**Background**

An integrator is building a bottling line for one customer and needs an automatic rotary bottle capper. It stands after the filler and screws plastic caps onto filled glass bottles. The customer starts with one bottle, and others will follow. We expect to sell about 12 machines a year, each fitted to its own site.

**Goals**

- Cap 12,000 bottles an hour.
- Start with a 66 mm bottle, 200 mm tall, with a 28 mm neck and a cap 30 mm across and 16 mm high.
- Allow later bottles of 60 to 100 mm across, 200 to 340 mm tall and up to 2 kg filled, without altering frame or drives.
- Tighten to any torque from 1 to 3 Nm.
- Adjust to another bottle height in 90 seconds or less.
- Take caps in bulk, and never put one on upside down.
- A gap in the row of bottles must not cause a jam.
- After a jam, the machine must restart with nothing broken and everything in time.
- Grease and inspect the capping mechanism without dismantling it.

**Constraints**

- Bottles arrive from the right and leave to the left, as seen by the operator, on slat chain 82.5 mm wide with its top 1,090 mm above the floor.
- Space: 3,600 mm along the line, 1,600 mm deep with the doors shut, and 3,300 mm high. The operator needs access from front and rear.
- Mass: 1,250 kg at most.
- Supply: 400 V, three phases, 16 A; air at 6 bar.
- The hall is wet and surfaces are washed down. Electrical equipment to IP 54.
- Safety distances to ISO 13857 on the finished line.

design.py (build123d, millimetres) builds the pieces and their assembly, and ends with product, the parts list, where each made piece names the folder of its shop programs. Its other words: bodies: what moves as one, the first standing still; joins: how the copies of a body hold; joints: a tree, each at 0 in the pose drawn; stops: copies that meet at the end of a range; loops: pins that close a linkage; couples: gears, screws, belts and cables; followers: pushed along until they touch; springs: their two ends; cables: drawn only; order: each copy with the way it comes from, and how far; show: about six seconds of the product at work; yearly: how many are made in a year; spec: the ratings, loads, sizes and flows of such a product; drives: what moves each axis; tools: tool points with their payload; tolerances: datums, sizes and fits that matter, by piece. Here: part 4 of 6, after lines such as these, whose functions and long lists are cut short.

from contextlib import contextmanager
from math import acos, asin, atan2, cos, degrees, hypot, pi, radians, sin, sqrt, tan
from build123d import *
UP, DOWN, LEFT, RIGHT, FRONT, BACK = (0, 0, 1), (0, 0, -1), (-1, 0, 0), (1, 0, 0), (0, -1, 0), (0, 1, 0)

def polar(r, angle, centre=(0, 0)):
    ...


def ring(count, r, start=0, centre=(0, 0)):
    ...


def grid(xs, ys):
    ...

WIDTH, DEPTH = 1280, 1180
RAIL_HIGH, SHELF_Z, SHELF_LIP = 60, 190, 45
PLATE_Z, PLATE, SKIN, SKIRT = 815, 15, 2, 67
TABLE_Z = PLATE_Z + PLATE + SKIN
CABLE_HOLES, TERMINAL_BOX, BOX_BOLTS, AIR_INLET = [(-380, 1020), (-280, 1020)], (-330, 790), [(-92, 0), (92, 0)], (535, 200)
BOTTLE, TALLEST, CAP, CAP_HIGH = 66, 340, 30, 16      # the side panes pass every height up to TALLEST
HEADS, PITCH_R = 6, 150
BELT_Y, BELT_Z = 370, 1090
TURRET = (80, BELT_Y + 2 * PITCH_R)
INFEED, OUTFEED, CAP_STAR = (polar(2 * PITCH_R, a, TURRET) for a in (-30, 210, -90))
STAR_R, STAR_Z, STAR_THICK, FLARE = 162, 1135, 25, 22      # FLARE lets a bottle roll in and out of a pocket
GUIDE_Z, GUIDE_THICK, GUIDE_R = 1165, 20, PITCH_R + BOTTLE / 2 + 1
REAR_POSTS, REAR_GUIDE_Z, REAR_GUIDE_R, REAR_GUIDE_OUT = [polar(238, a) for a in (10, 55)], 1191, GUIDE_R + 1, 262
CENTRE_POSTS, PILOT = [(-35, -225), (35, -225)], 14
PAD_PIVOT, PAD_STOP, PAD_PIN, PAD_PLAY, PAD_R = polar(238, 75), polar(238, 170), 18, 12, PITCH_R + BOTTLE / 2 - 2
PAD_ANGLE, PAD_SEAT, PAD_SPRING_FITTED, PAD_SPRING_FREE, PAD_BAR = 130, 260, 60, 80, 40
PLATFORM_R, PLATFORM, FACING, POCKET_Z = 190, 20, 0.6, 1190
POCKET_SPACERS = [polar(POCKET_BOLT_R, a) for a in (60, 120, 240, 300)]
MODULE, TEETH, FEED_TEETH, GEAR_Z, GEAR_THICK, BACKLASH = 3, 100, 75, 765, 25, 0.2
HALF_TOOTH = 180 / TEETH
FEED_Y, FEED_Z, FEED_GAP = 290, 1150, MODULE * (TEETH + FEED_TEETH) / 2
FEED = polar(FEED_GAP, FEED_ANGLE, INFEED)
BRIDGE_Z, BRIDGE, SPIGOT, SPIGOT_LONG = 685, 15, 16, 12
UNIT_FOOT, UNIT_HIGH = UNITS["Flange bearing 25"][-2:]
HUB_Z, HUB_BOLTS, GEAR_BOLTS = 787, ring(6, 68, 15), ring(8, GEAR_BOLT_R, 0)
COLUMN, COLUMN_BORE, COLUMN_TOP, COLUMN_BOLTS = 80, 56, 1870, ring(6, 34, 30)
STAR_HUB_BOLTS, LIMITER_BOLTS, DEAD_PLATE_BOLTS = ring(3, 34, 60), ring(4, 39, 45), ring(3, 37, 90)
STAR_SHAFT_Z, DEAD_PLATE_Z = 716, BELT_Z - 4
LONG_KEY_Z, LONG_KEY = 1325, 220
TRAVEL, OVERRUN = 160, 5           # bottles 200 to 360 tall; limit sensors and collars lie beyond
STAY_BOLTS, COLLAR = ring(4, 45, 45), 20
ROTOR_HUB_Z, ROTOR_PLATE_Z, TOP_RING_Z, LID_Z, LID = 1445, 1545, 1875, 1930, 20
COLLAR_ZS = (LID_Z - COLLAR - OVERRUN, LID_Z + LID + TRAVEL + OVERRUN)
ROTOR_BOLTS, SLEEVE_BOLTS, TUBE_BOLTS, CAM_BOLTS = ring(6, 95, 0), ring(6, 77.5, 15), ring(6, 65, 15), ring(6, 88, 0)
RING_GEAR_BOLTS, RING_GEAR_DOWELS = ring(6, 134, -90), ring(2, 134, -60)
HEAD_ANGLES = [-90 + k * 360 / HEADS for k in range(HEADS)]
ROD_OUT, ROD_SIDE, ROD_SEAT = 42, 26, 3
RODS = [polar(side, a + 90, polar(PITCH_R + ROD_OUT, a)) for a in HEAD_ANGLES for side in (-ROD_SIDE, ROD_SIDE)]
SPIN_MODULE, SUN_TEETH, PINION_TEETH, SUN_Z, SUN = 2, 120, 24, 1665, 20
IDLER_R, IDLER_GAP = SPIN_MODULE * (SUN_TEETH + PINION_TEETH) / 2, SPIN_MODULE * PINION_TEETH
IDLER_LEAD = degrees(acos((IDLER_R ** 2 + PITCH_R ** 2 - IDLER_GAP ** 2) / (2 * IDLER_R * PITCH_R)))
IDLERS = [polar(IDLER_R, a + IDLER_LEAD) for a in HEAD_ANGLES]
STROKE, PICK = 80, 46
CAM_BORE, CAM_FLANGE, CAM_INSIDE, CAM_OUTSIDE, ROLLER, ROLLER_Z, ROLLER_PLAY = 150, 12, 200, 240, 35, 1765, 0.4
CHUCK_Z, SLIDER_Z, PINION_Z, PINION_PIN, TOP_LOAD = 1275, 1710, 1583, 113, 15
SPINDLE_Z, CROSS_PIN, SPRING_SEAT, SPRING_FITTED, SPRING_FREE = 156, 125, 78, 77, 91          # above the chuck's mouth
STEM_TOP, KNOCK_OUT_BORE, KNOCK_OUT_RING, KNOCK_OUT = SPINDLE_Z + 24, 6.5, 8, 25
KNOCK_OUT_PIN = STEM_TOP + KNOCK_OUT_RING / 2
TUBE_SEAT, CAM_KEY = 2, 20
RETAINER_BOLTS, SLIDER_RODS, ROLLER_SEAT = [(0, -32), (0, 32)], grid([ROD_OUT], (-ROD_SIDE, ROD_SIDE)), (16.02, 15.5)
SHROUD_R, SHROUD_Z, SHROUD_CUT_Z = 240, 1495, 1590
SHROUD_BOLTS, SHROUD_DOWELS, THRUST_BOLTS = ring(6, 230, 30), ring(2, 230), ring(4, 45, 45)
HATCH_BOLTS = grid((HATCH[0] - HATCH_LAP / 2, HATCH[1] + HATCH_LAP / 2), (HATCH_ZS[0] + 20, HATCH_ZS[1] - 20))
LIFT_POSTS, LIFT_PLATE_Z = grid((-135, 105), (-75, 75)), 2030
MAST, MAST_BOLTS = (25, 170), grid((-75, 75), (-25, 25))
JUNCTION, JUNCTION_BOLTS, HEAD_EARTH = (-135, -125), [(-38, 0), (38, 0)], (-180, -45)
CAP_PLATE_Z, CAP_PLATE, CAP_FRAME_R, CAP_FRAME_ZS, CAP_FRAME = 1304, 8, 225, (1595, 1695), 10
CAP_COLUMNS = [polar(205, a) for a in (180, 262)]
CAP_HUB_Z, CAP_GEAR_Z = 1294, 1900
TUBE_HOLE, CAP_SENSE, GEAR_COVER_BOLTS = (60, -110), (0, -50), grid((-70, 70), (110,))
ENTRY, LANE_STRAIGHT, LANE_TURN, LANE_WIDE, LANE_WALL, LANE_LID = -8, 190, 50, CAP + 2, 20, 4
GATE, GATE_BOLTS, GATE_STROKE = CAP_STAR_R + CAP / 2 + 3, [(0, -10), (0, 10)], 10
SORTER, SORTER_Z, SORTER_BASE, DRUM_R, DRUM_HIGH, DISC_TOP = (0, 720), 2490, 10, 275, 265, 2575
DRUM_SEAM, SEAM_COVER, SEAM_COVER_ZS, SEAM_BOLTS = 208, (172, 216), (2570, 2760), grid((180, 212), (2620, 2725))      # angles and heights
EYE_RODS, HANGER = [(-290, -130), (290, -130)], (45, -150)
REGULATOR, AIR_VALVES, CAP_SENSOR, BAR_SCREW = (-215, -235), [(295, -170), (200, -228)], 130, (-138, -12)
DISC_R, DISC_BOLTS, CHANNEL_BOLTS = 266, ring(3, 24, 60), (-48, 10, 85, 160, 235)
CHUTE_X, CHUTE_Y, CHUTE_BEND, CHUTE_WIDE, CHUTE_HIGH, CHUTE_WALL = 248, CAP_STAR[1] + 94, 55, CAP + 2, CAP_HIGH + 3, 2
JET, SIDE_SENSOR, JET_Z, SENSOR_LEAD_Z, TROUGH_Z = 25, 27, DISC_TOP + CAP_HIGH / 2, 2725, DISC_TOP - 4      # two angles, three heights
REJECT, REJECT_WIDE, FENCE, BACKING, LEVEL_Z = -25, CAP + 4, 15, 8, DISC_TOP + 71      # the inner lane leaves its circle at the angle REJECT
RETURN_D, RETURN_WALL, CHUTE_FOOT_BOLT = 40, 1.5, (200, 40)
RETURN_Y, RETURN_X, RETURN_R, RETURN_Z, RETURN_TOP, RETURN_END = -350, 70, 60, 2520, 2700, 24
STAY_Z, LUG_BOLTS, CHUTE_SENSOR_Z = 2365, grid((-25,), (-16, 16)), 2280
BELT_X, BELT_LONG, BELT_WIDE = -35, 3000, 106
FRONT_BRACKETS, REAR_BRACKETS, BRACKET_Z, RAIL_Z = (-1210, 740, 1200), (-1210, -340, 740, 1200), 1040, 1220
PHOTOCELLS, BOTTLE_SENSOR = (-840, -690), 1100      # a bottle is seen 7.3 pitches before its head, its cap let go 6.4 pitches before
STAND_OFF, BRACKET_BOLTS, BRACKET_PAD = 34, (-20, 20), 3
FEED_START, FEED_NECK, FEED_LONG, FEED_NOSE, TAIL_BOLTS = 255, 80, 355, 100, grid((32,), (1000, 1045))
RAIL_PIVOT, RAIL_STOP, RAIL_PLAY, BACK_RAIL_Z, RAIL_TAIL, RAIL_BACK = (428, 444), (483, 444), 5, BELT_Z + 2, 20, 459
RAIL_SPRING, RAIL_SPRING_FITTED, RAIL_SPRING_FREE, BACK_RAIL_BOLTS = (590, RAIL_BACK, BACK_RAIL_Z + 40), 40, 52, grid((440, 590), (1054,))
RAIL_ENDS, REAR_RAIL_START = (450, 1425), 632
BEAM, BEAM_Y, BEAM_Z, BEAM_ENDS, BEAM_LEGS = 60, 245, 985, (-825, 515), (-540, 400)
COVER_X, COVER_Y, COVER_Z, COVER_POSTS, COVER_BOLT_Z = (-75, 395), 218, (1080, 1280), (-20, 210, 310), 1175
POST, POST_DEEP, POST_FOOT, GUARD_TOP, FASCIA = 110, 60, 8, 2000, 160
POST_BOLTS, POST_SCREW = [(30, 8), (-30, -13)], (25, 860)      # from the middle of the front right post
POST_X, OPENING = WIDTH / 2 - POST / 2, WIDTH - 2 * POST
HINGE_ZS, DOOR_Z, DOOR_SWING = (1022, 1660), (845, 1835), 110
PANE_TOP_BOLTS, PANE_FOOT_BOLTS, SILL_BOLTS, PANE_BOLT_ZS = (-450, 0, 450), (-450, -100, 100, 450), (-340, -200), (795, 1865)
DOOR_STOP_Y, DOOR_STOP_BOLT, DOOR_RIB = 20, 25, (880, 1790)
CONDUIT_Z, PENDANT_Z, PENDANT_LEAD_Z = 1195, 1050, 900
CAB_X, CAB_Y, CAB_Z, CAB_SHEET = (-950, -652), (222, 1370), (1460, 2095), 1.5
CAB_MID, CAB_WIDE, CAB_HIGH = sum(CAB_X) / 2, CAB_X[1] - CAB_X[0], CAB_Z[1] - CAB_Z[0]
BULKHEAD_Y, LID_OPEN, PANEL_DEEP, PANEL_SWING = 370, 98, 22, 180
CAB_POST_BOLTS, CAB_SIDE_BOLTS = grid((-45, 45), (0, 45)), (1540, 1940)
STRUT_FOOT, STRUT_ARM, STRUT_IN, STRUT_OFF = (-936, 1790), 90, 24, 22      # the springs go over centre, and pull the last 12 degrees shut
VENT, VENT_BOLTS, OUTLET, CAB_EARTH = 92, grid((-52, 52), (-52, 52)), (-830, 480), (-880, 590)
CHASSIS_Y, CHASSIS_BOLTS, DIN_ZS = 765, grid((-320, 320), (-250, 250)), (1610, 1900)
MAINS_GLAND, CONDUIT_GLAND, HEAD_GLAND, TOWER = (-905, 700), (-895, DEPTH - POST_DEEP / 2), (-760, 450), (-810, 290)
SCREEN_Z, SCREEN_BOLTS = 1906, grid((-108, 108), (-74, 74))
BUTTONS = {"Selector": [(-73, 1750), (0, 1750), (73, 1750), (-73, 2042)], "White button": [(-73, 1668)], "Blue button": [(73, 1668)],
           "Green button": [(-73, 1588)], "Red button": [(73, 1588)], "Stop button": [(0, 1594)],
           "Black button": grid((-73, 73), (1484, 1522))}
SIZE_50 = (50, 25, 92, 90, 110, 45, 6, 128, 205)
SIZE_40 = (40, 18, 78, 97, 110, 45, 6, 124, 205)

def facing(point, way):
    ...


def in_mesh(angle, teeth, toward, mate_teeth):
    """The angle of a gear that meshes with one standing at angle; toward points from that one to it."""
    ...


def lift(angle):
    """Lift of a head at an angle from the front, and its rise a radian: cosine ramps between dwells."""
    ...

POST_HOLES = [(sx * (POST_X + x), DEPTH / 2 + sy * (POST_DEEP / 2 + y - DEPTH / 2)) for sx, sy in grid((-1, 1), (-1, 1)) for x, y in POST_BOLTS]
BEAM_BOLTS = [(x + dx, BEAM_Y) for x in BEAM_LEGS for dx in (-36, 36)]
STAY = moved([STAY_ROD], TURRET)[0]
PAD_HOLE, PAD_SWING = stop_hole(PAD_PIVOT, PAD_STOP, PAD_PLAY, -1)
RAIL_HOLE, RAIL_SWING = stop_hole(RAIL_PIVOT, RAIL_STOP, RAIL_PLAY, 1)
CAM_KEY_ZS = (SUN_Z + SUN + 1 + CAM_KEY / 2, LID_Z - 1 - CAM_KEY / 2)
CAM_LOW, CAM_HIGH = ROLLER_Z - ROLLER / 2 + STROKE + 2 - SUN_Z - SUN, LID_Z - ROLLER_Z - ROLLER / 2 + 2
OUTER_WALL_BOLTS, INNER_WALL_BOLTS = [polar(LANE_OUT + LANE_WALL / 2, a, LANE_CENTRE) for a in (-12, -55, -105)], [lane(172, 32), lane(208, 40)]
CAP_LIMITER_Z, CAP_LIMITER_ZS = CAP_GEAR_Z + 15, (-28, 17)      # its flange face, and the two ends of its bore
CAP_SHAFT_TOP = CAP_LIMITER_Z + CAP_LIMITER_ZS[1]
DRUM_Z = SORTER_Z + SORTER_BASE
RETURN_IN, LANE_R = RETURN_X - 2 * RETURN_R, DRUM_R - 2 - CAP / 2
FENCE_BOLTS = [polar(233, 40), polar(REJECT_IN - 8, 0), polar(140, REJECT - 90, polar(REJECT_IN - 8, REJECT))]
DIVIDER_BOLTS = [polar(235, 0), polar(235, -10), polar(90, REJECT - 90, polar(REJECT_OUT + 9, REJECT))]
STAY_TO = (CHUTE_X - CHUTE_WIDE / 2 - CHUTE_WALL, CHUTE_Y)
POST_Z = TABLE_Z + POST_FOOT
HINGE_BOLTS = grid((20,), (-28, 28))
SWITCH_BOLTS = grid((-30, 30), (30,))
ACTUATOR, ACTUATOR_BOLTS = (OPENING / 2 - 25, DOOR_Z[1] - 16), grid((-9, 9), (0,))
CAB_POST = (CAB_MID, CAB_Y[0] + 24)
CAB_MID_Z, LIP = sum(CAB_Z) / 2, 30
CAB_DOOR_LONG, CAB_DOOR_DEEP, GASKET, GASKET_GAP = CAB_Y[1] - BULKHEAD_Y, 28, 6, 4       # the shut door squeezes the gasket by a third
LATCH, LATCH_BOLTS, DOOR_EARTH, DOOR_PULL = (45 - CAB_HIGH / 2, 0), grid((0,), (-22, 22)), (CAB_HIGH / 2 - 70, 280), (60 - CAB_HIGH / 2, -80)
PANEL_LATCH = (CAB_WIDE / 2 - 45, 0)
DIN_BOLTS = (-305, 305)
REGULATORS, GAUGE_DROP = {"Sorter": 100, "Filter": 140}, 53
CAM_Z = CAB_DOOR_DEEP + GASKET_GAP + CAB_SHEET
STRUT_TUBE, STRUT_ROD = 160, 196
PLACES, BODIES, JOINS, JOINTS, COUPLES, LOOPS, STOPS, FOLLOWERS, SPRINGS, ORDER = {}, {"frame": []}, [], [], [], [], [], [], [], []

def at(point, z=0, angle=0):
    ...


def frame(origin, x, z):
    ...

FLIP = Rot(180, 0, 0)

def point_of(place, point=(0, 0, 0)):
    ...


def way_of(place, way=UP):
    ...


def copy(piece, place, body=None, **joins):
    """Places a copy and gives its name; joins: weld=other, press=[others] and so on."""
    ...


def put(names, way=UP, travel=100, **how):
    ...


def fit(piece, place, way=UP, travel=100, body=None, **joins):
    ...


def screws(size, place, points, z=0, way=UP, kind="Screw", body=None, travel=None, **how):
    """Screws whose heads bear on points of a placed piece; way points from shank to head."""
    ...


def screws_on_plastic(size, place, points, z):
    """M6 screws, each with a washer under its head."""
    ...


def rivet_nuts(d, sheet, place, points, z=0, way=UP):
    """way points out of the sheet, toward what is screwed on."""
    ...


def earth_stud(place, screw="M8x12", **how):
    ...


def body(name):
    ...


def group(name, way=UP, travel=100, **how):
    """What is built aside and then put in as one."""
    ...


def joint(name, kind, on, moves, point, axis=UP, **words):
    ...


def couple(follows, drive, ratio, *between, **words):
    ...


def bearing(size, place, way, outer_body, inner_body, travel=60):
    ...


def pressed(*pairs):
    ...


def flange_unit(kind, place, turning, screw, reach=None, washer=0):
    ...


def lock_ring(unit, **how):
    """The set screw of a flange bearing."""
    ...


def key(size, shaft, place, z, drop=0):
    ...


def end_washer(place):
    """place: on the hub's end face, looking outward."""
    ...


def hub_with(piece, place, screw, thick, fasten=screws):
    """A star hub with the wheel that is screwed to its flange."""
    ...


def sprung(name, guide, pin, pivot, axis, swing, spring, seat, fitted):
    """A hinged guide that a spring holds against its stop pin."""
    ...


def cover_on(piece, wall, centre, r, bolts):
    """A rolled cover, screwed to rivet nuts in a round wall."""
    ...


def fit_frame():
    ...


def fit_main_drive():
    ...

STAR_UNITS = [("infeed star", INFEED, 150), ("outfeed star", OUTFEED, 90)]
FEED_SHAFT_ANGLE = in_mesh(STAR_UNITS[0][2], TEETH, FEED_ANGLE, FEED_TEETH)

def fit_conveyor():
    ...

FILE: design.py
def fit_rails():
    half = BELT_WIDE / 2
    for s, xs in ((-1, FRONT_BRACKETS), (1, REAR_BRACKETS)):
        clamps = []
        for x in xs:
            place = at((x, BELT_Y + s * (half + BRACKET_PAD)), BRACKET_Z, 90 + 90 * s)
            fit("Bracket pad", place * frame((0, 0, 0), LEFT, BACK), (0, s, 0), 30)
            foot = fit("Bracket foot", place, (0, s, 0), 30)
            screws("M6x25", place, [(dx, -8, 0) for dx in BRACKET_BOLTS], way=FRONT)
            rod = fit("Bracket rod", place * Pos(0, -STAND_OFF, -55), clamp=foot)
            with group(f"rail clamp {len(PLACES['Bracket rod'])}", UP, 60):
                head = fit("Bracket head", place * Pos(0, -STAND_OFF, RAIL_Z - BRACKET_Z), clamp=rod)
                clamps.append(fit("Rail clamp", place * Pos(14, half + BRACKET_PAD - BOTTLE / 2 - 10, RAIL_Z - BRACKET_Z), way_of(place, BACK), 60, clamp=head))
        piece, start = ("Guide rail", RAIL_ENDS[0]) if s < 0 else ("Rear rail", REAR_RAIL_START)
        fit(piece, frame((start, BELT_Y + s * (BOTTLE / 2 + 6) - 4, RAIL_Z), BACK, RIGHT), RIGHT, 1000, clamp=clamps[-2:])
    fit("Bottle sensor", facing((BOTTLE_SENSOR, BELT_Y + BOTTLE / 2 + 2.5, RAIL_Z), FRONT), BACK, 20)
    for x in PHOTOCELLS:
        place = at((x, BELT_Y + half), BRACKET_Z, 180)
        fit("Photocell", place, BACK, 30)
        screws("M6x20", place, [(dx, -6, 0) for dx in BRACKET_BOLTS], way=FRONT)


def fit_bottle_handling():
    T = lambda z, angle=0: at(TURRET, z, angle)
    fit("Dead plate", T(DEAD_PLATE_Z), UP, 900)
    for _, centre, _ in STAR_UNITS:
        screws("M6x12", at(centre), DEAD_PLATE_BOLTS, BELT_Z, kind="Button screw")
    with body("turret"):
        fit("Platform", T(BELT_Z - PLATFORM + FACING / 2), UP, 820)
        with group("drive tube", UP, 800):
            tube = fit("Drive tube", T(BELT_Z))
            fit("Column bush", T(1390), press=tube)
            key("16x10x220", tube, T(0), LONG_KEY_Z)
        screws("M8x50", T(0), HUB_BOLTS, BELT_Z + 15)
    screws("M6x30", T(0), COLUMN_BOLTS, BRIDGE_Z, DOWN, travel=150)      # only now, when the tube's bush has centred the column
    for name, centre, angle in STAR_UNITS:
        with body(name):
            with group(name):
                hub_with("Bottle star", at(centre, STAR_Z - 25, angle), "M6x35", STAR_THICK, screws_on_plastic)
            fit("Star knob", at(centre, STAR_Z + STAR_THICK), UP, 30)
    fit("Centre guide", T(GUIDE_Z))
    fit("Rear guide", T(REAR_GUIDE_Z))
    seat = T(REAR_GUIDE_Z + GUIDE_THICK / 2, PAD_ANGLE) * facing((PAD_SEAT, 0, 0), RIGHT)
    screws("M10x20", seat, [(0, 0)], PAD_SPRING_FITTED, DOWN)      # the two screws' heads centre the spring
    sleeves = put([copy("Pivot sleeve", T(REAR_GUIDE_Z) * at(p)) for p in (PAD_PIVOT, PAD_STOP)], UP, 30)
    with group("pressure guide"), body("pressure guide"):
        pad = fit("Pressure guide", T(REAR_GUIDE_Z))
        screws("M10x20", seat, [(0, 0)])
    for points, z in ((CENTRE_POSTS, GUIDE_Z), (REAR_POSTS, REAR_GUIDE_Z), ([PAD_PIVOT, PAD_STOP], REAR_GUIDE_Z + 0.4)):
        put([copy("Guide knob", T(z + GUIDE_THICK) * at(p)) for p in points], UP, 50)
    sprung("pressure guide", pad, sleeves[1], point_of(T(REAR_GUIDE_Z + GUIDE_THICK / 2) * at(PAD_PIVOT)), DOWN, PAD_SWING, "Pressure spring", seat, PAD_SPRING_FITTED)
    with body("turret"):
        put([copy("Pocket spacer", T(BELT_Z) * at(p)) for p in POCKET_SPACERS])
        for side, angle in (("front", -90), ("rear", 90)):
            with group(f"{side} pocket star", UP, 100):
                star = fit("Pocket star", T(POCKET_Z, angle))
                fit("Grip star", T(POCKET_Z + 6, angle), glue=star)
        screws("M8x120", T(0), POCKET_SPACERS, POCKET_Z + 6)


def fit_feed_screw():
    with group("beam", FRONT, 300):
        beam = fit("Beam", frame((BEAM_ENDS[0], BEAM_Y, BEAM_Z + BEAM / 2), UP, RIGHT))
        for x, way in zip(BEAM_ENDS, (LEFT, RIGHT)):
            fit("Beam cap", frame((x, BEAM_Y, BEAM_Z + BEAM / 2), UP, way), way, weld=beam)
        for x in BEAM_LEGS:
            leg = fit("Beam leg", Pos(x, BEAM_Y, TABLE_Z + 8), DOWN, weld=beam)
            fit("Beam foot", Pos(x, BEAM_Y, TABLE_Z), DOWN, weld=leg)
        top = BEAM_Z + BEAM
        post = fit("Cabinet post", at(CAB_POST, top), weld=beam)
        fit("Cabinet seat", at(CAB_POST, CAB_Z[0] - 8), weld=post)
        fit("Gearbox plate", frame((FEED[0], FEED_Y - 35, top), RIGHT, FRONT), weld=beam)
        for x in COVER_POSTS:
            fit("Cover post", Pos(x, COVER_Y + 2, top), weld=beam)
        fit("Cover stop", Pos(COVER_X[0] - 28, BEAM_Y, top), weld=beam)
    screws("M8x20", Location(), BEAM_BOLTS, TABLE_Z + 8)
    box, screw = Pos(*FEED, FEED_Z), frame((FEED_START, FEED_Y, FEED_Z), BACK, RIGHT)
    with group("feed screw"):
        parts = put([copy("Bevel gearbox", box), copy("Bevel input", box * Rot(0, 0, FEED_SHAFT_ANGLE), "feed shaft"), copy("Bevel output", screw, "feed screw")])
        with body("feed screw"):
            worm = fit("Feed screw", screw, RIGHT)
            fit("Dowel 5x40", screw * facing((-20, 0, 16), RIGHT), BACK, press=[parts[2]])
    screws("M6x16", box, [(x, -43, z) for x, z in grid((-24, 24), (-24, 24))], way=FRONT)
    tail = Pos(FEED_START + FEED_LONG + 5, BELT_Y - BELT_WIDE / 2, 0)
    with group("tail bracket", RIGHT, 30):
        bracket = fit("Tail bracket", tail)
        fit("Feed screw bush", facing((FEED_START + FEED_LONG + 5, FEED_Y, FEED_Z), LEFT), LEFT, press=bracket)
    screws("M6x16", tail, [(x, -4, z) for x, z in TAIL_BOLTS], way=FRONT)
    joint("feed screw", "hinge", "frame", "feed screw", (FEED[0] + 28, FEED_Y, FEED_Z), RIGHT)
    couple("feed screw", "feed shaft", -HEADS * FEED_TEETH / TEETH, parts[2], parts[1], unit=True)


def fit_back_rail():
    seat = facing(RAIL_SPRING, BACK)
    with group("rail bracket", BACK, 30):
        fit("Rail bracket", Location())
        screws("M6x12", seat, [(0, 0)], RAIL_SPRING_FITTED, DOWN)
    screws("M6x20", Location(), [(x, BELT_Y + BELT_WIDE / 2 + 6, z) for x, z in BACK_RAIL_BOLTS], way=BACK)
    with group("back rail", UP, 60), body("back rail"):
        rail = fit("Back rail", Pos(0, 0, BACK_RAIL_Z))
        screws("M6x12", seat, [(0, 0)])
    pins = put([copy("Rail pin", at(p, BACK_RAIL_Z)) for p in (RAIL_PIVOT, RAIL_STOP)], UP, 40)
    sprung("back rail", rail, pins[1], (*RAIL_PIVOT, BACK_RAIL_Z + RAIL_TAIL / 2), UP, RAIL_SWING, "Rail spring", seat, RAIL_SPRING_FITTED)


IDLER_ANGLE = in_mesh(0, SUN_TEETH, IDLER_LEAD - 90, PINION_TEETH) + 90
PINION_ANGLE = in_mesh(IDLER_ANGLE, PINION_TEETH, degrees(atan2(-polar(IDLER_R, IDLER_LEAD)[1], PITCH_R - polar(IDLER_R, IDLER_LEAD)[0])), PINION_TEETH)


def station(k):
    """A head's axis at its lift, with +x outward."""
    return at(polar(PITCH_R, HEAD_ANGLES[k], TURRET), lift(HEAD_ANGLES[k] + 90)[0], HEAD_ANGLES[k])


def fit_spindle(k, idler):
    n, place = k + 1, station(k)
    H, spun = lambda z: place * Pos(0, 0, z), lambda z: place * Pos(0, 0, z) * Rot(0, 0, PINION_ANGLE)
    with group(f"spindle {n}", UP, 460):
        with body(f"spindle {n}"):
            spindle = fit("Spindle", spun(CHUCK_Z + SPINDLE_Z))
            pinion = fit("Pinion", spun(PINION_Z), UP, 170)
            fit("Dowel 5x36", spun(PINION_Z + PINION_PIN) * facing((0, -18, 0), BACK), way_of(spun(0), BACK), 50, press=spindle)
        with body(f"slider {n}"):
            fit("Bearing retainer", H(SLIDER_Z - 4))
            rings = bearing("3004", H(SLIDER_Z), UP, None, f"spindle {n}")
            fit("Lock nut KM4", H(SLIDER_Z + 16), body=f"spindle {n}")
            slider = fit("Slider", H(SLIDER_Z), press=rings[0])
            for z, way in ((SLIDER_Z, DOWN), (SLIDER_Z + 60, UP)):
                put([copy("Slider bush", H(z) * at(p), press=slider) for p in SLIDER_RODS], way, 25)
            screws("M5x12", H(SLIDER_Z - 4), RETAINER_BOLTS, 0, DOWN)
            roller = fit("Track roller", H(ROLLER_Z) * facing((-28, 0, 0), LEFT), way_of(place, LEFT), 40)
        pressed((rings[1], spindle))
    travel = [-lift(HEAD_ANGLES[k] + 90)[0], STROKE - lift(HEAD_ANGLES[k] + 90)[0]]
    joint(f"head lift {n}", "slide", "rotor", f"slider {n}", point_of(H(SLIDER_Z + 40)), range=[round(v, 2) for v in travel])
    joint(f"head spin {n}", "hinge", f"slider {n}", f"spindle {n}", point_of(H(SLIDER_Z + 8)))
    couple(f"head spin {n}", f"idler {n}", -1, pinion, idler)
    FOLLOWERS.append({"joint": f"head lift {n}", "between": [roller, "Lower cam-1"], "toward": -1})      # under top load the roller runs on the upper cam


def fit_capping_head(k):
    n, place = k + 1, station(k) * Pos(0, 0, CHUCK_Z)
    H = lambda z: place * Pos(0, 0, z)
    spun = place * Rot(0, 0, PINION_ANGLE)
    with body(f"knock-out {n}"):
        collar = fit("Knock-out ring", spun, DOWN, 40)
        rod = fit("Knock-out rod", spun, DOWN, 50)
        dowel = fit("Dowel 3x32", spun * facing((0, -16, KNOCK_OUT_PIN), BACK), way_of(spun, FRONT), 36, press=[rod, collar])
    with group(f"capping head {n}", DOWN, STEM_TOP + 10), body(f"clutch {n}"):
        housing = fit("Clutch body", place)
        rings = bearing("6202", H(53), DOWN, None, f"chuck {n}")
        fit("Magnet ring", H(45), DOWN, glue=housing)
        with body(f"chuck {n}"):
            with group(f"chuck shaft {n}", DOWN):
                shaft = fit("Chuck shaft", place)
                fit("Hysteresis disc", H(40.5))
                fit("Disc spacer", place)
            fit("Lock nut KM2", H(64))
        with group(f"clutch cup {n}", DOWN):
            cup = fit("Clutch cup", place)
            fit("Magnet ring", H(32), glue=cup)
        screws("M4x5", place, [(0, -39, 56)], way=FRONT, kind="Set screw")
        with body(f"chuck {n}"):
            chuck = fit("Chuck", place, DOWN)
            fit("Chuck liner", place, DOWN, glue=chuck)
        with body(f"spindle {n}"):
            stem = fit("Head stem", place)
            pin, _ = [fit("Drive pin", H(CROSS_PIN) * facing((0, 4 * s, 0), (0, s, 0)), way_of(place, (0, s, 0)), 30, press=stem) for s in (-1, 1)]
            spring = fit("Top load spring", H(SPRING_SEAT), UP, 110)
            fit("Split collar", H(SPRING_SEAT + SPRING_FITTED), clamp=stem)
            screws("M6x20", H(SPRING_SEAT + SPRING_FITTED), [(22, -7, 7.5)], way=FRONT)
        pressed((rings[0], housing), (rings[1], shaft))
    joint(f"top load {n}", "slide", f"spindle {n}", f"clutch {n}", point_of(H(110)), range=[0, TOP_LOAD])
    joint(f"chuck slip {n}", "hinge", f"clutch {n}", f"chuck {n}", point_of(H(58)))
    room = STROKE - lift(HEAD_ANGLES[k] + 90)[0] > KNOCK_OUT
    joint(f"knock-out {n}", "slide", f"spindle {n}", f"knock-out {n}", point_of(H(KNOCK_OUT_PIN)), range=[0, KNOCK_OUT], holds_by="load", **({} if room else {"after": {"turret": 120}}))
    STOPS.extend([{"joint": f"knock-out {n}", "at": 0, "between": [collar, stem]}, {"joint": f"knock-out {n}", "at": KNOCK_OUT, "between": [dowel, f"Spindle-{n}"]}])
    STOPS.extend({"joint": f"top load {n}", "at": v, "between": [housing, pin]} for v in (0, TOP_LOAD))
    SPRINGS.append({"copy": spring, "from": [f"clutch {n}", point_of(H(SPRING_SEAT))], "to": [f"spindle {n}", point_of(H(SPRING_SEAT + SPRING_FITTED))]})

def fit_turret_head():
    T = lambda z, angle=0: at(TURRET, z, angle)
    with group("stay rod"):
        foot = fit("Stay foot", at(STAY, TABLE_Z))
        fit("Stay rod", at(STAY, TABLE_Z + 15), weld=foot)
    screws("M8x30", at(STAY), STAY_BOLTS, TABLE_Z + 15)
    stop_collar(at(STAY, COLLAR_ZS[0]))
    with group("rotor", UP, 700), body("rotor"):
        hub = fit("Rotor hub", T(ROTOR_HUB_Z))
        plate = fit("Rotor plate", T(ROTOR_PLATE_Z))
        screws("M8x30", T(0), ROTOR_BOLTS, ROTOR_PLATE_Z - 15, DOWN)
        top = ROTOR_PLATE_Z + 20
        put([copy("Spindle bush", T(top) * at(p), press=plate) for p in ring(HEADS, PITCH_R, -90)])
        put([copy("Guide rod", T(top - ROD_SEAT) * at(p)) for p in RODS])
        put([copy("Idler post", T(top) * at(p)) for p in IDLERS])
        screws("M8x30", T(0), RODS + IDLERS, ROTOR_PLATE_Z, DOWN)
        idlers = []
        for n, (p, a) in enumerate(zip(IDLERS, HEAD_ANGLES), 1):
            place = T(top + 102) * at(p, 0, a + IDLER_ANGLE)
            with group(f"idler {n}", UP, 250):
                idlers.append(fit("Idler", place, body=f"idler {n}"))
                pressed((bearing("3001", place, DOWN, f"idler {n}", "rotor")[0], idlers[-1]))
        put([copy("Idler washer", T(top + 114) * at(p)) for p in IDLERS], UP, 250)
        screws("M6x12", T(0), IDLERS, top + 115.6)
        upper = bearing("61920", T(1620), UP, "rotor", "head")
        with group("cam core", UP, 450), body("head"):
            sleeve = fit("Head sleeve", T(1450))
            fit("Column bush", T(1450), DOWN, press=sleeve)
            fit("Column bush", T(1640), press=sleeve)
            sun = fit("Sun gear", T(SUN_Z))
            tube = fit("Head tube", T(SUN_Z + SUN))
            for z in CAM_KEY_ZS:
                key(f"8x7x{CAM_KEY}", tube, T(0), z)
            screws("M8x50", T(0), TUBE_BOLTS, SUN_Z - 12, DOWN)
            fit("Lower cam", T(SUN_Z + SUN), UP, 260)
            screws("M6x25", T(0), CAM_BOLTS, SUN_Z + SUN + CAM_FLANGE)
        lower = bearing("61920", T(1470), DOWN, "rotor", "head")
        fit("Lock nut KM20", T(1470) * FLIP, DOWN, body="head")
        pressed((upper[0], hub), (lower[0], hub), (upper[1], sleeve), (lower[1], sleeve))
        fit("Drive sleeve", T(ROTOR_HUB_Z), DOWN)
        screws("M8x30", T(0), SLEEVE_BOLTS, ROTOR_HUB_Z - 15, DOWN)
        for k in range(HEADS):
            joint(f"idler {k + 1}", "hinge", "rotor", f"idler {k + 1}", point_of(T(top + 110) * at(IDLERS[k])))
            couple(f"idler {k + 1}", "rotor", SUN_TEETH / PINION_TEETH, idlers[k], sun)
            fit_spindle(k, idlers[k])
        top_ring = fit("Top ring", T(TOP_RING_Z))
        screws("M8x25", T(0), RODS, TOP_RING_Z + 15)
        fit("Ring gear", T(TOP_RING_Z + 15, HALF_TOOTH - 90))
        put([copy("Dowel 5x36", T(TOP_RING_Z + 4) * at(p), press=top_ring) for p in RING_GEAR_DOWELS], UP, 40)
        screws("M6x35", T(0), RING_GEAR_BOLTS, TOP_RING_Z + 15 + GEAR_THICK)
        for k in range(HEADS):
            fit_capping_head(k)
    JOINTS.insert(0, {"name": "height", "type": "slide", "on": "frame", "moves": "head", "at": [*TURRET, 1570], "axis": list(UP), "range": [-OVERRUN, TRAVEL + OVERRUN]})
    JOINTS.insert(1, {"name": "rotor", "type": "hinge", "on": "head", "moves": "rotor", "at": [*TURRET, 1550], "axis": list(UP)})
    LOOPS.append({"between": ["rotor", "turret"], "type": "slot", "along": list(UP), "at": [TURRET[0] + 57, TURRET[1], 1410], "axis": list(RIGHT)})      # the long sliding key

    screw = put([copy("Lift nut", T(COLUMN_TOP)), copy("Lift screw", T(LID_Z + LID), "lift screw")], UP, 320)
    screws("M6x25", T(0), COLUMN_BOLTS, COLUMN_TOP + 12)
    with body("head"):
        with group("shroud", UP, 460):
            shroud = fit("Shroud", T(0))
            shroud_ring = fit("Shroud ring", T(LID_Z - 8), weld=shroud)
            for z in CAP_FRAME_ZS:
                fit("Cap frame plate", at(CAP_STAR, z), FRONT, weld=shroud)
            cover_on("Hatch cover", shroud, TURRET, SHROUD_R, HATCH_BOLTS)
        with group("lid", UP, 420):
            lid = fit("Lid", T(LID_Z))
            fit("Stay bush", at(STAY, LID_Z), press=lid)
            fit("Upper cam", T(LID_Z - CAM_HIGH), DOWN)
            screws("M6x25", T(0), CAM_BOLTS, LID_Z - CAM_FLANGE, DOWN)
        screws("M8x35", T(0), TUBE_BOLTS, LID_Z + LID)
        put([copy("Dowel 5x28", T(LID_Z - 8) * at(p), press=shroud_ring) for p in SHROUD_DOWELS], UP, 35)
        screws("M6x30", T(0), SHROUD_BOLTS, LID_Z + LID)
        rings = bearing("3206", T(LID_Z + LID), UP, None, "lift screw", 240)
        fit("Lock nut KM6", T(LID_Z + LID + 23.8), UP, 220, "lift screw")
        fit("Thrust housing", T(LID_Z + LID), UP, 240, press=rings[0])
        screws("M6x25", T(0), THRUST_BOLTS, LID_Z + LID + 12)
        pressed((rings[1], screw[1]))
        with body("lift screw"):
            key("8x7x32", screw[1], T(0), LIFT_PLATE_Z + 10 + SIZE_50[3])
        fit("Junction box", T(LID_Z + LID) * at(JUNCTION))
        screws("M6x16", T(0) * at(JUNCTION), JUNCTION_BOLTS, LID_Z + LID + 5)
        earth_stud(T(LID_Z + LID) * at(HEAD_EARTH, 0, -90), "M8x16")
        put([copy("Lift post", T(LID_Z + LID) * at(p)) for p in LIFT_POSTS])
        with group("lift drive", UP, 160):
            top = (*TURRET, LIFT_PLATE_Z + 10)
            put([copy("Lift gearmotor", frame(top, BACK, DOWN)), copy("Lift output", frame(top, RIGHT, DOWN), "lift screw")])
            fit("Lift plate", T(LIFT_PLATE_Z), DOWN)
            screws("M6x20", T(0), ring(4, SIZE_50[5], 45), LIFT_PLATE_Z, DOWN)
        screws("M8x110", T(0), LIFT_POSTS, LIFT_PLATE_Z + 10)
    stop_collar(at(STAY, COLLAR_ZS[1] + COLLAR) * Rot(0, 180, 0))
    joint("lift screw", "hinge", "head", "lift screw", (*TURRET, LID_Z + LID + 10))
    couple("lift screw", "height", -360 / 7, screw[1], screw[0], unit=True)
    STOPS.extend({"joint": "height", "at": v, "between": [lid, f"Stop collar-{n}"]} for n, v in ((1, -OVERRUN), (2, TRAVEL + OVERRUN)))


def stop_collar(place):
    """Its sensor stops the lift 3 mm before the lid touches."""
    collar = fit("Stop collar", place, UP, 260)
    fit("Dowel 10x100", place * facing((-50, 0, COLLAR / 2), RIGHT), RIGHT, 110, press=["Stay rod-1", collar])
    fit("Proximity sensor", place * Pos(0, 39, COLLAR - 1), way_of(place, DOWN), 30)


def fit_cap_star():
    C = lambda z, angle=90: at(CAP_STAR, z, angle)
    deck = CAP_PLATE_Z + CAP_PLATE
    with body("head"):
        rings = [flange_unit("Flange bearing 25", place, "cap star", "M10x20", 120) for place in (C(CAP_FRAME_ZS[0], 0) * FLIP, C(CAP_FRAME_ZS[1] + CAP_FRAME, 0))]
        with body("cap star"):
            fit("Upper cap spacer", C(CAP_FRAME_ZS[1] + CAP_FRAME + UNIT_HIGH))
            with group("cap gear", FRONT):
                fit("Cap limiter", C(CAP_LIMITER_Z))
                gear = fit("Cap gear", C(CAP_LIMITER_Z) * FLIP, DOWN, 40)
                screws_on_plastic("M6x25", C(CAP_LIMITER_Z) * FLIP, LIMITER_BOLTS, 15)
            fit("Lower cap spacer", C(CAP_HUB_Z + 50), FRONT)
            with group("cap shaft", UP, 700):
                shaft = fit("Cap shaft", C(CAP_HUB_Z))
                key("8x7x32", shaft, C(CAP_SHAFT_TOP), -25)
            end_washer(C(CAP_SHAFT_TOP))
            for unit in rings:
                lock_ring(unit)
            key("8x7x32", shaft, C(CAP_HUB_Z), 25)
            with group("cap star", path=[[0, 0, -55], [0, -400, 0]]):
                hub_with("Cap star", C(CAP_HUB_Z + 50) * FLIP, "M6x16", 6)
            end_washer(C(CAP_HUB_Z) * FLIP)
        roof = C(LID_Z + LID, 0)
        with group("cap gear cover", UP, 70):
            cover = fit("Cap gear cover", roof)
            fit("Sensor boss", roof * at(CAP_SENSE, 2), weld=cover)
            fit("Trip sensor", roof * at(CAP_SENSE, -1) * FLIP)
        screws("M6x12", roof, GEAR_COVER_BOLTS, 2)
        put([copy("Cap column spacer", C(CAP_FRAME_ZS[0] + CAP_FRAME, 0) * at(p)) for p in CAP_COLUMNS], FRONT)
        put([copy("Cap column", C(deck, 0) * at(p)) for p in CAP_COLUMNS], FRONT)
        screws("M8x130", C(0, 0), CAP_COLUMNS, CAP_FRAME_ZS[1] + CAP_FRAME)
        with group("cap plate", path=[[0, 0, -40], [0, -400, 0]]):
            plate = fit("Cap plate", C(CAP_PLATE_Z, 0))
            fit("Cap guide", C(deck, 0), weld=plate)
        screws("M8x25", C(0, 0), CAP_COLUMNS, CAP_PLATE_Z, DOWN, "Countersunk screw")
        put([copy("Outer lane wall", C(deck, 0)), copy("Inner lane wall", C(deck, 0))], UP, 30)
        gate = C(deck + LANE_WALL + LANE_LID, ENTRY) * Pos(GATE, 0, 0)
        with group("lane lid", UP, 30):
            fit("Lane lid", C(deck + LANE_WALL, 0))
            put([copy("Gate cylinder", gate), copy("Gate rod", gate, "gate")])
            screws("M4x35", gate, GATE_BOLTS, 30)
        screws("M4x30", C(deck, 0), OUTER_WALL_BOLTS + INNER_WALL_BOLTS, LANE_WALL + LANE_LID)
    joint("cap star", "hinge", "head", "cap star", (*CAP_STAR, CAP_FRAME_ZS[1] + 20))
    couple("cap star", "rotor", -1, gear, "Ring gear-1")
    joint("cap gate", "slide", "head", "gate", point_of(gate, (0, 0, 15)), DOWN, range=[0, GATE_STROKE])


def regulator(name, place):
    case = copy(f"{name} regulator", place)
    return [case, copy(f"{name} dial", place * facing((0, -42, REGULATORS[name] - GAUGE_DROP), FRONT), press=case)]


def fit_sorter():
    S = lambda z: at(SORTER, z)
    mast = at(TURRET) * at(MAST)
    with body("head"):
        with group("sorter", UP, 700):
            base = fit("Sorter base", S(SORTER_Z))
            drum = fit("Drum", S(0), weld=base)
            post = fit("Mast", mast * Pos(0, 0, LID_Z + LID + 10), DOWN, weld=base)
            fit("Mast foot", mast * Pos(0, 0, LID_Z + LID), DOWN, weld=post)
            hanger = fit("Hanger", S(STAY_Z + 10) * at(HANGER), DOWN, weld=base)
            fit("Chute stay", Pos(0, 0, STAY_Z), DOWN, weld=hanger)
            bar = frame((SORTER[0], SORTER[1] - DRUM_R, DISC_TOP + 40), RIGHT, FRONT)
            fit("Sensor bar", bar, FRONT, weld=drum)
            screws("M6x12", bar, [BAR_SCREW], 4)
            trough = fit("Reject trough", at(SORTER, TROUGH_Z, REJECT), FRONT, weld=drum)
            fit("Return tube", S(0), FRONT, weld=trough)
            inlet = S(TROUGH_Z) * at((RETURN_X, RETURN_Y), 0, REJECT)
            hood = fit("Trough hood", inlet, UP, 40, weld=trough)
            for jet, wall in ((at(SORTER, JET_Z, JET) * facing((DRUM_R, 0, 0), RIGHT), drum), (inlet * Pos(0, 0, 24), hood)):
                fit("Weld boss", jet, way_of(jet), 20, weld=wall)
                fit("Air nozzle", jet * Pos(0, 0, 12), way_of(jet), 20)
            put([copy("Sorter gearmotor", S(SORTER_Z)), copy("Sorter output", S(SORTER_Z), "sorter disc")], DOWN)
            screws("M6x20", S(0), ring(4, SIZE_40[5], 45), DRUM_Z)
            with body("sorter disc"):
                shoulder = SORTER_Z - SIZE_40[3] + SIZE_40[2] / 2
                with group("sorter shaft", UP, 200):
                    shaft = fit("Sorter shaft", S(shoulder))
                    key("6x6x32", shaft, S(shoulder), -25)
                end_washer(S(shoulder - SIZE_40[2]) * FLIP)
                fit("Backing plate", S(DISC_TOP - 12 - BACKING), UP, 220)
                fit("Sorter disc", S(DISC_TOP - 12), UP, 220)
                fit("Sorter cone", S(DISC_TOP))
                screws_on_plastic("M6x60", S(0), DISC_BOLTS, DISC_TOP + 25)
            with group("channel lid", UP, 220):
                fit("Channel lid", S(DISC_TOP + CHUTE_HIGH))
                put([copy(piece, S(DISC_TOP + CHUTE_HIGH - FENCE)) for piece in ("Lane fence", "Lane divider")], DOWN)
                screws("M4x25", S(DISC_TOP + CHUTE_HIGH), FENCE_BOLTS + DIVIDER_BOLTS, 12)
            for angle in CHANNEL_BOLTS:
                screws("M6x16", at(SORTER, DISC_TOP + CHUTE_HIGH + 6, angle), [(DRUM_R, 0)], way=RIGHT, kind="Button screw")
            cover_on("Seam cover", drum, SORTER, DRUM_R, SEAM_BOLTS)
            with group("chute", RIGHT, 150):
                floor = fit("Chute floor", Pos(CHUTE_X, 0, 0))
                cheeks = [fit("Chute cheek", Pos(CHUTE_X + s * (CHUTE_WIDE + CHUTE_WALL) / 2 - CHUTE_WALL / 2, 0, 0), (s, 0, 0), weld=floor) for s in (-1, 1)]
                roof = fit("Chute roof", Pos(CHUTE_X, 0, 0), FRONT, weld=cheeks)
                fit("Chute lug", at(STAY_TO, STAY_Z), LEFT, weld=cheeks[0])
                eye = (CHUTE_X, CHUTE_Y - CHUTE_HIGH / 2 - CHUTE_WALL, CHUTE_SENSOR_Z)
                fit("Chute foot", at(CAP_STAR, CAP_FRAME_ZS[1] + CAP_FRAME), FRONT, weld=roof)
                fit("Sensor boss", facing(eye, FRONT), FRONT, weld=roof)
                fit("Cap sensor", facing(eye, BACK), FRONT, 20)
            screws("M8x16", at(STAY_TO), LUG_BOLTS, STAY_Z - 6, DOWN)
            put([copy("Eye rod", S(DRUM_Z) * at(p)) for p in EYE_RODS])
            screws("M10x30", S(0), EYE_RODS, SORTER_Z, DOWN)
            put([copy("Eye bolt", S(DRUM_Z + 270) * at(p, 0, -20)) for p in EYE_RODS], UP, 30)      # they lift the sorter alone
            put(regulator("Sorter", S(DRUM_Z) * at(REGULATOR, 0, -25)), UP, 20)
            put([copy("Air valve", S(DRUM_Z) * at(p, 0, 90)) for p in AIR_VALVES], UP, 20)
            fit("Cap sensor", facing((SORTER[0] + CAP_SENSOR, SORTER[1] - 250, LEVEL_Z), BACK), FRONT)
            fit("Cap sensor", at(polar(LANE_R, SIDE_SENSOR, SORTER), DISC_TOP + CHUTE_HIGH + 1) * FLIP, UP, 20)
            out = (*polar(1, SIDE_SENSOR), 0)
            fit("Lead grommet", facing((*polar(DRUM_R, SIDE_SENSOR, SORTER), SENSOR_LEAD_Z), out), out, 20, press=drum)
        screws("M8x25", mast, MAST_BOLTS, LID_Z + LID + 10)
        screws("M8x16", at(CAP_STAR), [CHUTE_FOOT_BOLT], CAP_FRAME_ZS[1] + CAP_FRAME + 6)
    joint("sorter", "hinge", "head", "sorter disc", (*SORTER, SORTER_Z - SIZE_40[3]), DOWN)


def fit_guard():
    """The roof and the base's front are open, and the gears behind them covered. The bottles pass the side panes by slots 94 wide;
    the tunnels that keep an arm 850 from the screw and the stars belong to the line's conveyors."""
    fit("Screw cover", Pos(0, COVER_Y, 0), FRONT)
    screws("M6x12", Location(), [(x, COVER_Y, COVER_BOLT_Z) for x in COVER_POSTS], way=FRONT, kind="Button screw")
    about = lambda angle: Pos(0, DEPTH / 2, 0) * Rot(0, 0, angle) * Pos(0, -DEPTH / 2, 0)
    corners = [("Right post", 1, 0), ("Pendant post", -1, 0), ("Conduit post", 1, 180), ("Left post", -1, 180)]
    with group("guard", UP, 2000):
        posts = []
        for k, (piece, s, angle) in enumerate(corners):
            place = about(angle) * Pos(s * POST_X, POST_DEEP / 2, 0)
            posts.append(fit(piece, place * Pos(0, 0, POST_Z)))
            fit("Post foot", place * (Pos(0, 0, TABLE_Z) if s > 0 else Pos(0, 0, POST_Z) * Rot(0, 180, 0)), DOWN, weld=posts[k])
            fit("Post cap", place * Pos(0, 0, GUARD_TOP - 3), weld=posts[k])
            spot = [(s * POST_SCREW[0], -POST_DEEP / 2, POST_SCREW[1])]
            rivet_nuts(6, posts[k], place, spot, way=FRONT)
            screws("M6x16", place, spot, way=FRONT, kind="Button screw")
        fit("Door fascia", about(0), UP, 200, weld=posts[:2])
        fit("Side fascia", at((-WIDTH / 2, DEPTH / 2), 0, -90), UP, 200, weld=posts[1:3])
        fit("Door fascia", about(180), UP, 200, weld=posts[2:])
        fit("Side fascia", at((WIDTH / 2, DEPTH / 2), 0, 90), UP, 200, weld=posts[::3])
        put([copy("Weld boss", facing((-WIDTH / 2, CONDUIT_GLAND[1], z), LEFT), weld=posts[2]) for z in CAB_SIDE_BOLTS], LEFT)
    for k in range(0, len(POST_HOLES), 2):
        screws("M8x25", Location(), POST_HOLES[k:k + 2], PLATE_Z, DOWN, travel=150)
    for s in (-1, 1):
        top, foot = ([(s * WIDTH / 2, DEPTH / 2 + y, z) for y in ys] for ys, z in zip((PANE_TOP_BOLTS, PANE_FOOT_BOLTS + SILL_BOLTS), PANE_BOLT_ZS[::-1]))
        rivet_nuts(4, f"Side fascia-{1 if s < 0 else 2}", Location(), top, way=(s, 0, 0))
        rivet_nuts(4, "Table skin-1", Location(), foot, way=(s, 0, 0))
        place = frame((s * (WIDTH / 2 + 2.5) - 2.5, DEPTH / 2, 0), BACK, RIGHT)
        fit("Side pane" if s > 0 else "Outfeed pane", place, UP, 1250)
        fit("Pane sill", place, (s, 0, 0), 20)
        screws("M4x16", Pos(5 * s, 0, 0), top + foot, way=(s, 0, 0), kind="Button screw")
    for k, (side, angle) in enumerate((("front", 0), ("rear", 180))):
        rivet_nuts(4, f"Door fascia-{k + 1}", about(angle), SWITCH_BOLTS, GUARD_TOP - FASCIA, DOWN)
        switch = fit("Door switch", about(angle) * Pos(0, 0, GUARD_TOP - FASCIA), DOWN, 30)
        screws("M4x45", about(angle), SWITCH_BOLTS, GUARD_TOP - FASCIA - 34, DOWN)
        sill = about(angle) * Pos(0, DOOR_STOP_Y, TABLE_Z)
        stop = fit("Door stop", sill, UP, 30)
        screws_on_plastic("M6x45", sill, grid((-DOOR_STOP_BOLT, DOOR_STOP_BOLT), [0]), 30)
        for n, s in ((1, -1), (2, 1)):
            name, line = f"{side} door {n}", about(angle) * Pos(s * (OPENING / 2 - 1), 0, 0)
            hinges = [line * Pos(0, -9, z) * Rot(0, 90 + 90 * s, 0) for z in HINGE_ZS]
            for hinge in hinges:
                rivet_nuts(6, posts[2 * k + 2 - n], hinge, [(-u, 9, v) for u, v in HINGE_BOLTS], way=FRONT)
            with group(name, way_of(line, FRONT)), body(name):
                door = fit("Guard door", line * frame((0, 4 - 4 * s, 0), (-s, 0, 0), (0, s, 0)))
                fit("Door rib", line * frame((-s * (OPENING / 2 - 20) - 4, 8, 0), BACK, RIGHT), way_of(line, BACK), glue=door)
                for hinge in hinges:
                    leaves = put([copy("Door hinge fixed", hinge, "frame"), copy("Door hinge moving", hinge)], way_of(line, FRONT))
                    screws("M6x16", hinge, [(u, 17, v) for u, v in HINGE_BOLTS], way=BACK, kind="Button screw")
                knob = line * Pos(-s * (OPENING / 2 - 45), 0, 1400)
                fit("Door knob", knob * facing((0, 0, 0), FRONT), way_of(line, FRONT))
                screws("M6x16", knob, [(0, 8, 0)], way=BACK, kind="Button screw")
                seat = line * frame((-s * ACTUATOR[0], 8, ACTUATOR[1]), RIGHT, BACK)
                actuator = fit("Door actuator", seat, way_of(seat), 20)
                screws("M4x12", seat, ACTUATOR_BOLTS, -8, DOWN, "Button screw")
            for hinge in hinges:
                screws("M6x16", hinge, [(-u, 6, v) for u, v in HINGE_BOLTS], way=FRONT)
            joint(name, "hinge", "frame", name, point_of(hinges[0]), way_of(hinges[0], DOWN), range=[0, DOOR_SWING])
            STOPS.extend({"joint": name, "at": v, "between": pair} for v, pair in ((0, [actuator, switch]), (0, [door, stop]), (DOOR_SWING, leaves)))
    for x, way in ((-WIDTH / 2, LEFT), (POST - WIDTH / 2, RIGHT)):
        fit("Conduit grommet", facing((x, CONDUIT_GLAND[1], CONDUIT_Z), way), way, 20, press=posts[2])
    fit("Lead grommet", facing((-POST_X, POST_DEEP, PENDANT_LEAD_Z), BACK), BACK, 20, press=posts[1])
    fit("Pendant", Pos(-WIDTH / 2, POST_DEEP / 2, PENDANT_Z), LEFT, 30)
    put(regulator("Filter", at(AIR_INLET, SHELF_Z)), path=[[0, 0, 30], [-200, 0, 0]])
    fit("Nut M12", Pos(*AIR_INLET, SHELF_Z - 1.5) * FLIP, DOWN, 30)


# Width, height, depth and terminals of what sits on the two rails
DEVICE_SIZES = {"Isolator": (54, 80, 75, 3), "Breakers": (108, 85, 75, 6), "Power supply": (50, 125, 120, 4), "Safety relay": (23, 100, 115, 3), "Contactor": (90, 80, 90, 6),
                "Terminals": (190, 60, 50, 24), "PLC": (150, 100, 80, 16), "Main inverter": (108, 145, 150, 8), "Small inverter": (72, 145, 130, 6)}
DEVICES = [["Isolator", "Breakers", "Power supply", "Safety relay", "Contactor", "Terminals"], ["PLC", "Main inverter", *["Small inverter"] * 3]]
LID_AXIS = (CAB_X[0], (BULKHEAD_Y + CAB_Y[1]) / 2, CAB_Z[1] + 5)
OPENED = Pos(*LID_AXIS) * Rot(0, LID_OPEN, 0) * Pos(*LID_AXIS).inverse()
PANEL_Y = CAB_Y[0] - PANEL_DEEP
CHASSIS = frame((CAB_X[1] - CAB_SHEET - 12, CHASSIS_Y, CAB_MID_Z), FRONT, LEFT)
DEVICE_AT = {}


def gland(piece, nut, place):
    fit(piece, place, way_of(place), 20)
    fit(nut, place * Pos(0, 0, -CAB_SHEET) * FLIP, way_of(place, DOWN), 50)


def fit_cabinet():
    (left, right), (low, high) = CAB_X, CAB_Z
    walls, by_the_door = ((BULKHEAD_Y + CAB_SHEET, 1), (CAB_Y[1] - CAB_SHEET, -1)), [[0, 0, 45], [-250, 0, 0]]
    with group("cabinet", LEFT):
        shell = fit("Cabinet shell", Location())
        for y, s in walls:
            place = frame((CAB_MID, y, CAB_MID_Z), (s, 0, 0), (0, -s, 0))
            wall = fit("Bulkhead", place, (0, -s, 0), 200, weld=shell)
            rivet_nuts(4, wall, place, VENT_BOLTS, 2)
            fit("Strut boss", facing((STRUT_FOOT[0], y, STRUT_FOOT[1]), (0, s, 0)), (0, s, 0), 20, weld=wall)
        filler = fit("Cabinet filler", frame((left, CAB_Y[0], CAB_MID_Z), BACK, RIGHT), LEFT, weld=shell)
        stop = fit("Panel stop", facing((left, CAB_Y[0] + PANEL_DEEP + 8, low + 110), LEFT), LEFT, weld=filler)
        fit("Latch strike", Pos(right - CAB_SHEET, PANEL_Y + CAM_Z, CAB_MID_Z), LEFT, weld=shell)
        put([copy("Weld boss", CHASSIS * at(p, -12), weld=shell) for p in CHASSIS_BOLTS], LEFT)
        fit("Weld boss", at(CAB_EARTH, low + CAB_SHEET), weld=shell)
        earth_stud(at(CAB_EARTH, low + CAB_SHEET + 12, 90), path=by_the_door)
        with group("cabinet door", LEFT), body("cabinet door"):
            sheet = OPENED * frame((left - CAB_DOOR_DEEP - GASKET_GAP, LID_AXIS[1], CAB_MID_Z), UP, RIGHT)
            door = fit("Cabinet door", sheet)
            fit("Weld boss", sheet * at(DOOR_EARTH, CAB_SHEET), way_of(sheet), 30, weld=door)
            for y, s in walls:
                fit("Strut lug", OPENED * frame((left + STRUT_IN, y + s * (STRUT_OFF - 6), LID_AXIS[2] - STRUT_ARM), RIGHT, BACK), way_of(sheet), 40, weld=door)
            for y in (BULKHEAD_Y + 120, CAB_Y[1] - 120):
                hinge = frame((left, y, LID_AXIS[2]), LEFT, FRONT)
                leaves = put([copy("Lid hinge fixed", hinge, "frame", weld=shell), copy("Lid hinge moving", OPENED * hinge, weld=door)], way_of(OPENED))
            earth_stud(sheet * at(DOOR_EARTH, CAB_SHEET + 12, -90))
            latch = put([copy("Latch case", sheet * at(LATCH)), copy("Latch cam", sheet * at(LATCH), "cabinet latch")], way_of(sheet), 30)
            screws("M4x10", sheet * at(LATCH), LATCH_BOLTS, 0, DOWN, "Button screw")
            fit("Door knob", sheet * at(DOOR_PULL) * FLIP, way_of(sheet, DOWN), 20)
            screws("M6x12", sheet, [DOOR_PULL], CAB_SHEET, kind="Button screw")
        gasket = fit("Door gasket", sheet * Pos(0, 0, CAB_DOOR_DEEP), way_of(sheet), 30, "cabinet door", clamp=door)
    screws("M8x12", at(CAB_POST), CAB_POST_BOLTS, low + CAB_SHEET)
    screws("M8x12", Location(), [(right - CAB_SHEET, CONDUIT_GLAND[1], z) for z in CAB_SIDE_BOLTS], way=LEFT)
    joint("cabinet door", "hinge", "frame", "cabinet door", point_of(hinge), BACK, range=[-LID_OPEN, 0], holds_by=["Strut tube-1", "Strut rod-1"])      # the springs hold it open and shut, and the latch squeezes the gasket
    joint("cabinet latch", "hinge", "cabinet door", "cabinet latch", point_of(sheet * at(LATCH, 15)), way_of(sheet), range=[0, 90], holds_by=latch)
    STOPS.extend({"joint": "cabinet latch", "at": v, "between": latch} for v in (0, 90))
    STOPS.extend([{"joint": "cabinet door", "at": 0, "between": leaves}, {"joint": "cabinet door", "at": -LID_OPEN, "between": [gasket, shell]}])
    for n, (y, s) in enumerate(walls, 1):
        foot, top = Vector(STRUT_FOOT[0], y + s * (STRUT_OFF + 5.2), STRUT_FOOT[1]), Vector(*point_of(OPENED, (left + STRUT_IN, y + s * (STRUT_OFF + 5.2), LID_AXIS[2] - STRUT_ARM)))
        way = (top - foot).normalized()
        place = frame(foot, Vector(BACK).cross(way), way)
        put([copy("Strut rod", place, f"strut rod {n}"), copy("Strut tube", place * Pos(0, 0, (top - foot).length) * FLIP, f"strut tube {n}")], (0, s, 0), 30)
        for eye, owner in ((foot, "frame"), (top, "cabinet door")):
            fit("Shoulder screw", facing(eye - Vector(0, s * 5.2, 0), (0, s, 0)), (0, s, 0), 30, owner)
        joint(f"strut swing {n}", "hinge", "frame", f"strut rod {n}", point_of(place), BACK)
        joint(f"strut stroke {n}", "slide", f"strut rod {n}", f"strut tube {n}", point_of(place, (0, 0, STRUT_ROD - 10)), way_of(place))
        LOOPS.append({"between": [f"strut tube {n}", "cabinet door"], "at": list(top), "axis": list(BACK)})
    with group("chassis", LEFT, 320):
        chassis = fit("Chassis", CHASSIS)
        for z, row in zip(DIN_ZS, DEVICES):
            place, x = CHASSIS * Pos(0, z - CAB_MID_Z, 2), 290
            rivet_nuts(4, chassis, place, grid(DIN_BOLTS, [0]))
            rail = fit("DIN rail", place, LEFT)
            screws("M4x12", place, grid(DIN_BOLTS, [0]), 1)
            for piece in row:
                wide, tall, deep, _ = DEVICE_SIZES[piece]
                DEVICE_AT[fit(piece, place * Pos(x - wide / 2, 0, 0), LEFT, snap=rail)] = (place * Pos(x - wide / 2, 0, deep / 2), tall / 2)
                x -= wide + 12
    screws("M8x12", CHASSIS, CHASSIS_BOLTS, 2)
    rivet_nuts(4, shell, at(OUTLET), VENT_BOLTS, low + CAB_SHEET)
    for piece, place, thick in (("Filter fan", frame((CAB_MID, CAB_Y[1] + 0.5, CAB_MID_Z), LEFT, BACK), 20), ("Outlet filter", at(OUTLET, low + CAB_SHEET), 20),
                                ("Entry plate", frame((CAB_MID, BULKHEAD_Y - 0.5, CAB_MID_Z), RIGHT, FRONT), 10)):
        fit(piece, place, way_of(place), 30)
        screws(f"M4x{thick + 10}", place, VENT_BOLTS, thick, **({"path": by_the_door} if piece == "Outlet filter" else {}))
    gland("Cable gland", "Gland nut M20", at(MAINS_GLAND, low) * FLIP)
    gland("Conduit gland", "Gland nut M40", at(CONDUIT_GLAND, low) * FLIP)
    gland("Head gland", "Gland nut M40", at(HEAD_GLAND, high))
    put([copy("Tower pole", at(TOWER, high)), *[copy(f"{colour} lamp", at(TOWER, high + 133 + 64 * k)) for k, colour in enumerate(("Green", "Amber", "Red"))]], UP, 30)
    fit("Gland nut M20", at(TOWER, high - CAB_SHEET) * FLIP, DOWN, 50)

    face = lambda x, z, out=0: frame((CAB_MID + x, PANEL_Y - out, z), RIGHT, FRONT)
    with group("panel", FRONT), body("panel"):
        sheet = frame((CAB_MID, PANEL_Y, CAB_MID_Z), RIGHT, BACK)
        panel = fit("Operator panel", sheet)
        seal = fit("Panel gasket", sheet * Pos(0, 0, PANEL_DEEP - GASKET_GAP), way_of(sheet), 30, clamp=panel)
        latch = put([copy("Latch case", sheet * at(PANEL_LATCH, 0, 180)), copy("Latch cam", sheet * at(PANEL_LATCH, 0, 180), "panel latch")], way_of(sheet), 30)
        screws("M4x10", sheet * at(PANEL_LATCH), LATCH_BOLTS, 0, DOWN, "Button screw")
        for z in (low + 45, high - 45):
            hinge = frame((left - 5, CAB_Y[0], z), FRONT, UP)
            leaves = put([copy("Panel hinge fixed", hinge, "frame", weld=filler), copy("Panel hinge moving", hinge, weld=panel)], LEFT)
        put([copy("Screen case", face(0, SCREEN_Z)), copy("Screen glass", face(0, SCREEN_Z), glue="Screen case-1")], FRONT)
        screws("M4x8", face(0, SCREEN_Z), SCREEN_BOLTS, -CAB_SHEET, DOWN)
        for piece, places in BUTTONS.items():
            legend = {"Black button": None, "Stop button": "Stop legend"}.get(piece, "Legend holder")
            if legend:
                put([copy(legend, face(x, z)) for x, z in places], FRONT)
            put([copy(piece, face(x, z, 1.5 * bool(legend))) for x, z in places], FRONT)
        put([copy("Contact block", face(x, z, -CAB_SHEET)) for places in BUTTONS.values() for x, z in places], BACK)
    joint("panel", "hinge", "frame", "panel", point_of(hinge), DOWN, range=[0, PANEL_SWING], holds_by=leaves)
    STOPS.extend([{"joint": "panel", "at": 0, "between": [seal, shell]}, {"joint": "panel", "at": PANEL_SWING, "between": [panel, stop]}])
    joint("panel latch", "hinge", "panel", "panel latch", point_of(sheet * at(PANEL_LATCH, 15)), way_of(sheet), range=[0, 90], holds_by=latch)
    STOPS.extend({"joint": "panel latch", "at": v, "between": latch} for v in (0, 90))


fit_frame()
fit_main_drive()
fit_conveyor()
fit_feed_screw()
fit_back_rail()
fit_bottle_handling()
fit_rails()
fit_turret_head()
fit_cap_star()
fit_sorter()
fit_guard()
fit_cabinet()

# ---------------------------------------------------------------- cables and tubes
# Supply: 400 V, three phases and earth, 16 A, by the white mains lead to the isolator and the breakers.
# Motor rail: 400 V, 10 A, from the breakers through the contactor pair to four inverters with safe torque off.
# Control rail: 24 V, 5 A, from the power supply: PLC 0.5 A, touch panel 0.25 A, tower 0.25 A, fan 0.13 A, valves 0.4 A, sensors and encoder 0.4 A.
# Main motor 3.5 A (peak 5.6) and its brake: main inverter and its brake output, white conduit, terminal box, 7 x 1.5 lead.
# Conveyor motor 1.1 A: small inverter 1, white conduit, terminal box, 4 x 1.5 lead.
# Lift motor 0.85 A and sorter motor 0.65 A: small inverters 2 and 3, black conduit, junction box, 4 x 1 leads.
# The lift inverter's torque limit is set to 12 kN at the lift screw, which is what the stop collars bear.
# Lift encoder: the PLC's counter, black conduit, junction box, screened 4 x 0.25 lead; it is zeroed on the lower height limit.
# Pocket pulse sensor, trip sensors of both stars and the feed screw, two height limits, bottle sensor, pendant:
# PLC inputs, white conduit, terminal box, 3 x 0.34 leads. Any trip sensor stops and brakes the main motor.
# Three cap sensors and the cap star's trip sensor: PLC inputs; two air jets and the cap gate: PLC outputs; all by the black conduit and the junction box.
# The gate is timed by the pocket pulse, so that it shuts and opens while the first cap waits on a land of the star.
# Stop button and both door switches: two channels of the safety relay, which opens the contactors, takes the torque off,
# drops the brake and dumps the air. Tower and buttons: PLC. Fan: control rail. No wire enters the rotor.
# Earth: from the terminals to a stud each on cabinet, cabinet door, table and lid; each motor by the core in its lead.
# Air: 6 bar by the black hose to the filter regulator, then by 8 mm tube to the junction box, the gate and the sorter's regulator,
# and from there through the two valves to their nozzles.
CABLES = []


def cable(d, finish, *way, bend=None):
    """way: the corners, and the name of a body before those that it carries. Corners are rounded to bend."""
    corners, owner = [], "frame"
    for item in way:
        owner = item if isinstance(item, str) else owner
        corners += [] if isinstance(item, str) else [(owner, Vector(*item))]
    ways = [(b - a).normalized() for (_, a), (_, b) in zip(corners, corners[1:])]
    runs = [(b - a).length / (1 if k in (0, len(ways) - 1) else 2) for k, ((_, a), (_, b)) in enumerate(zip(corners, corners[1:]))]
    through = [(*corners[0], ways[0])]
    for k, (owner, p) in enumerate(corners[1:-1]):
        reach = min((bend or 6 * d) * tan(acos(min(ways[k].dot(ways[k + 1]), 1)) / 2), runs[k], runs[k + 1])
        through += [(owner, p - ways[k] * reach, ways[k]), (owner, p + ways[k + 1] * reach, ways[k + 1])]
    through.append((*corners[-1], ways[-1]))
    through = [a for a, b in zip(through, through[1:]) if (a[1] - b[1]).length > d] + through[-1:]
    CABLES.append({"d": d, "finish": finish, "through": [[owner, [round(c, 1) for c in p], [round(c, 3) for c in v]] for owner, p, v in through]})


def arrive(place, point, way, out):
    """The last two corners of a lead that ends on a placed piece."""
    return point_of(place * Pos(*point), [c * out for c in way]), point_of(place, point)
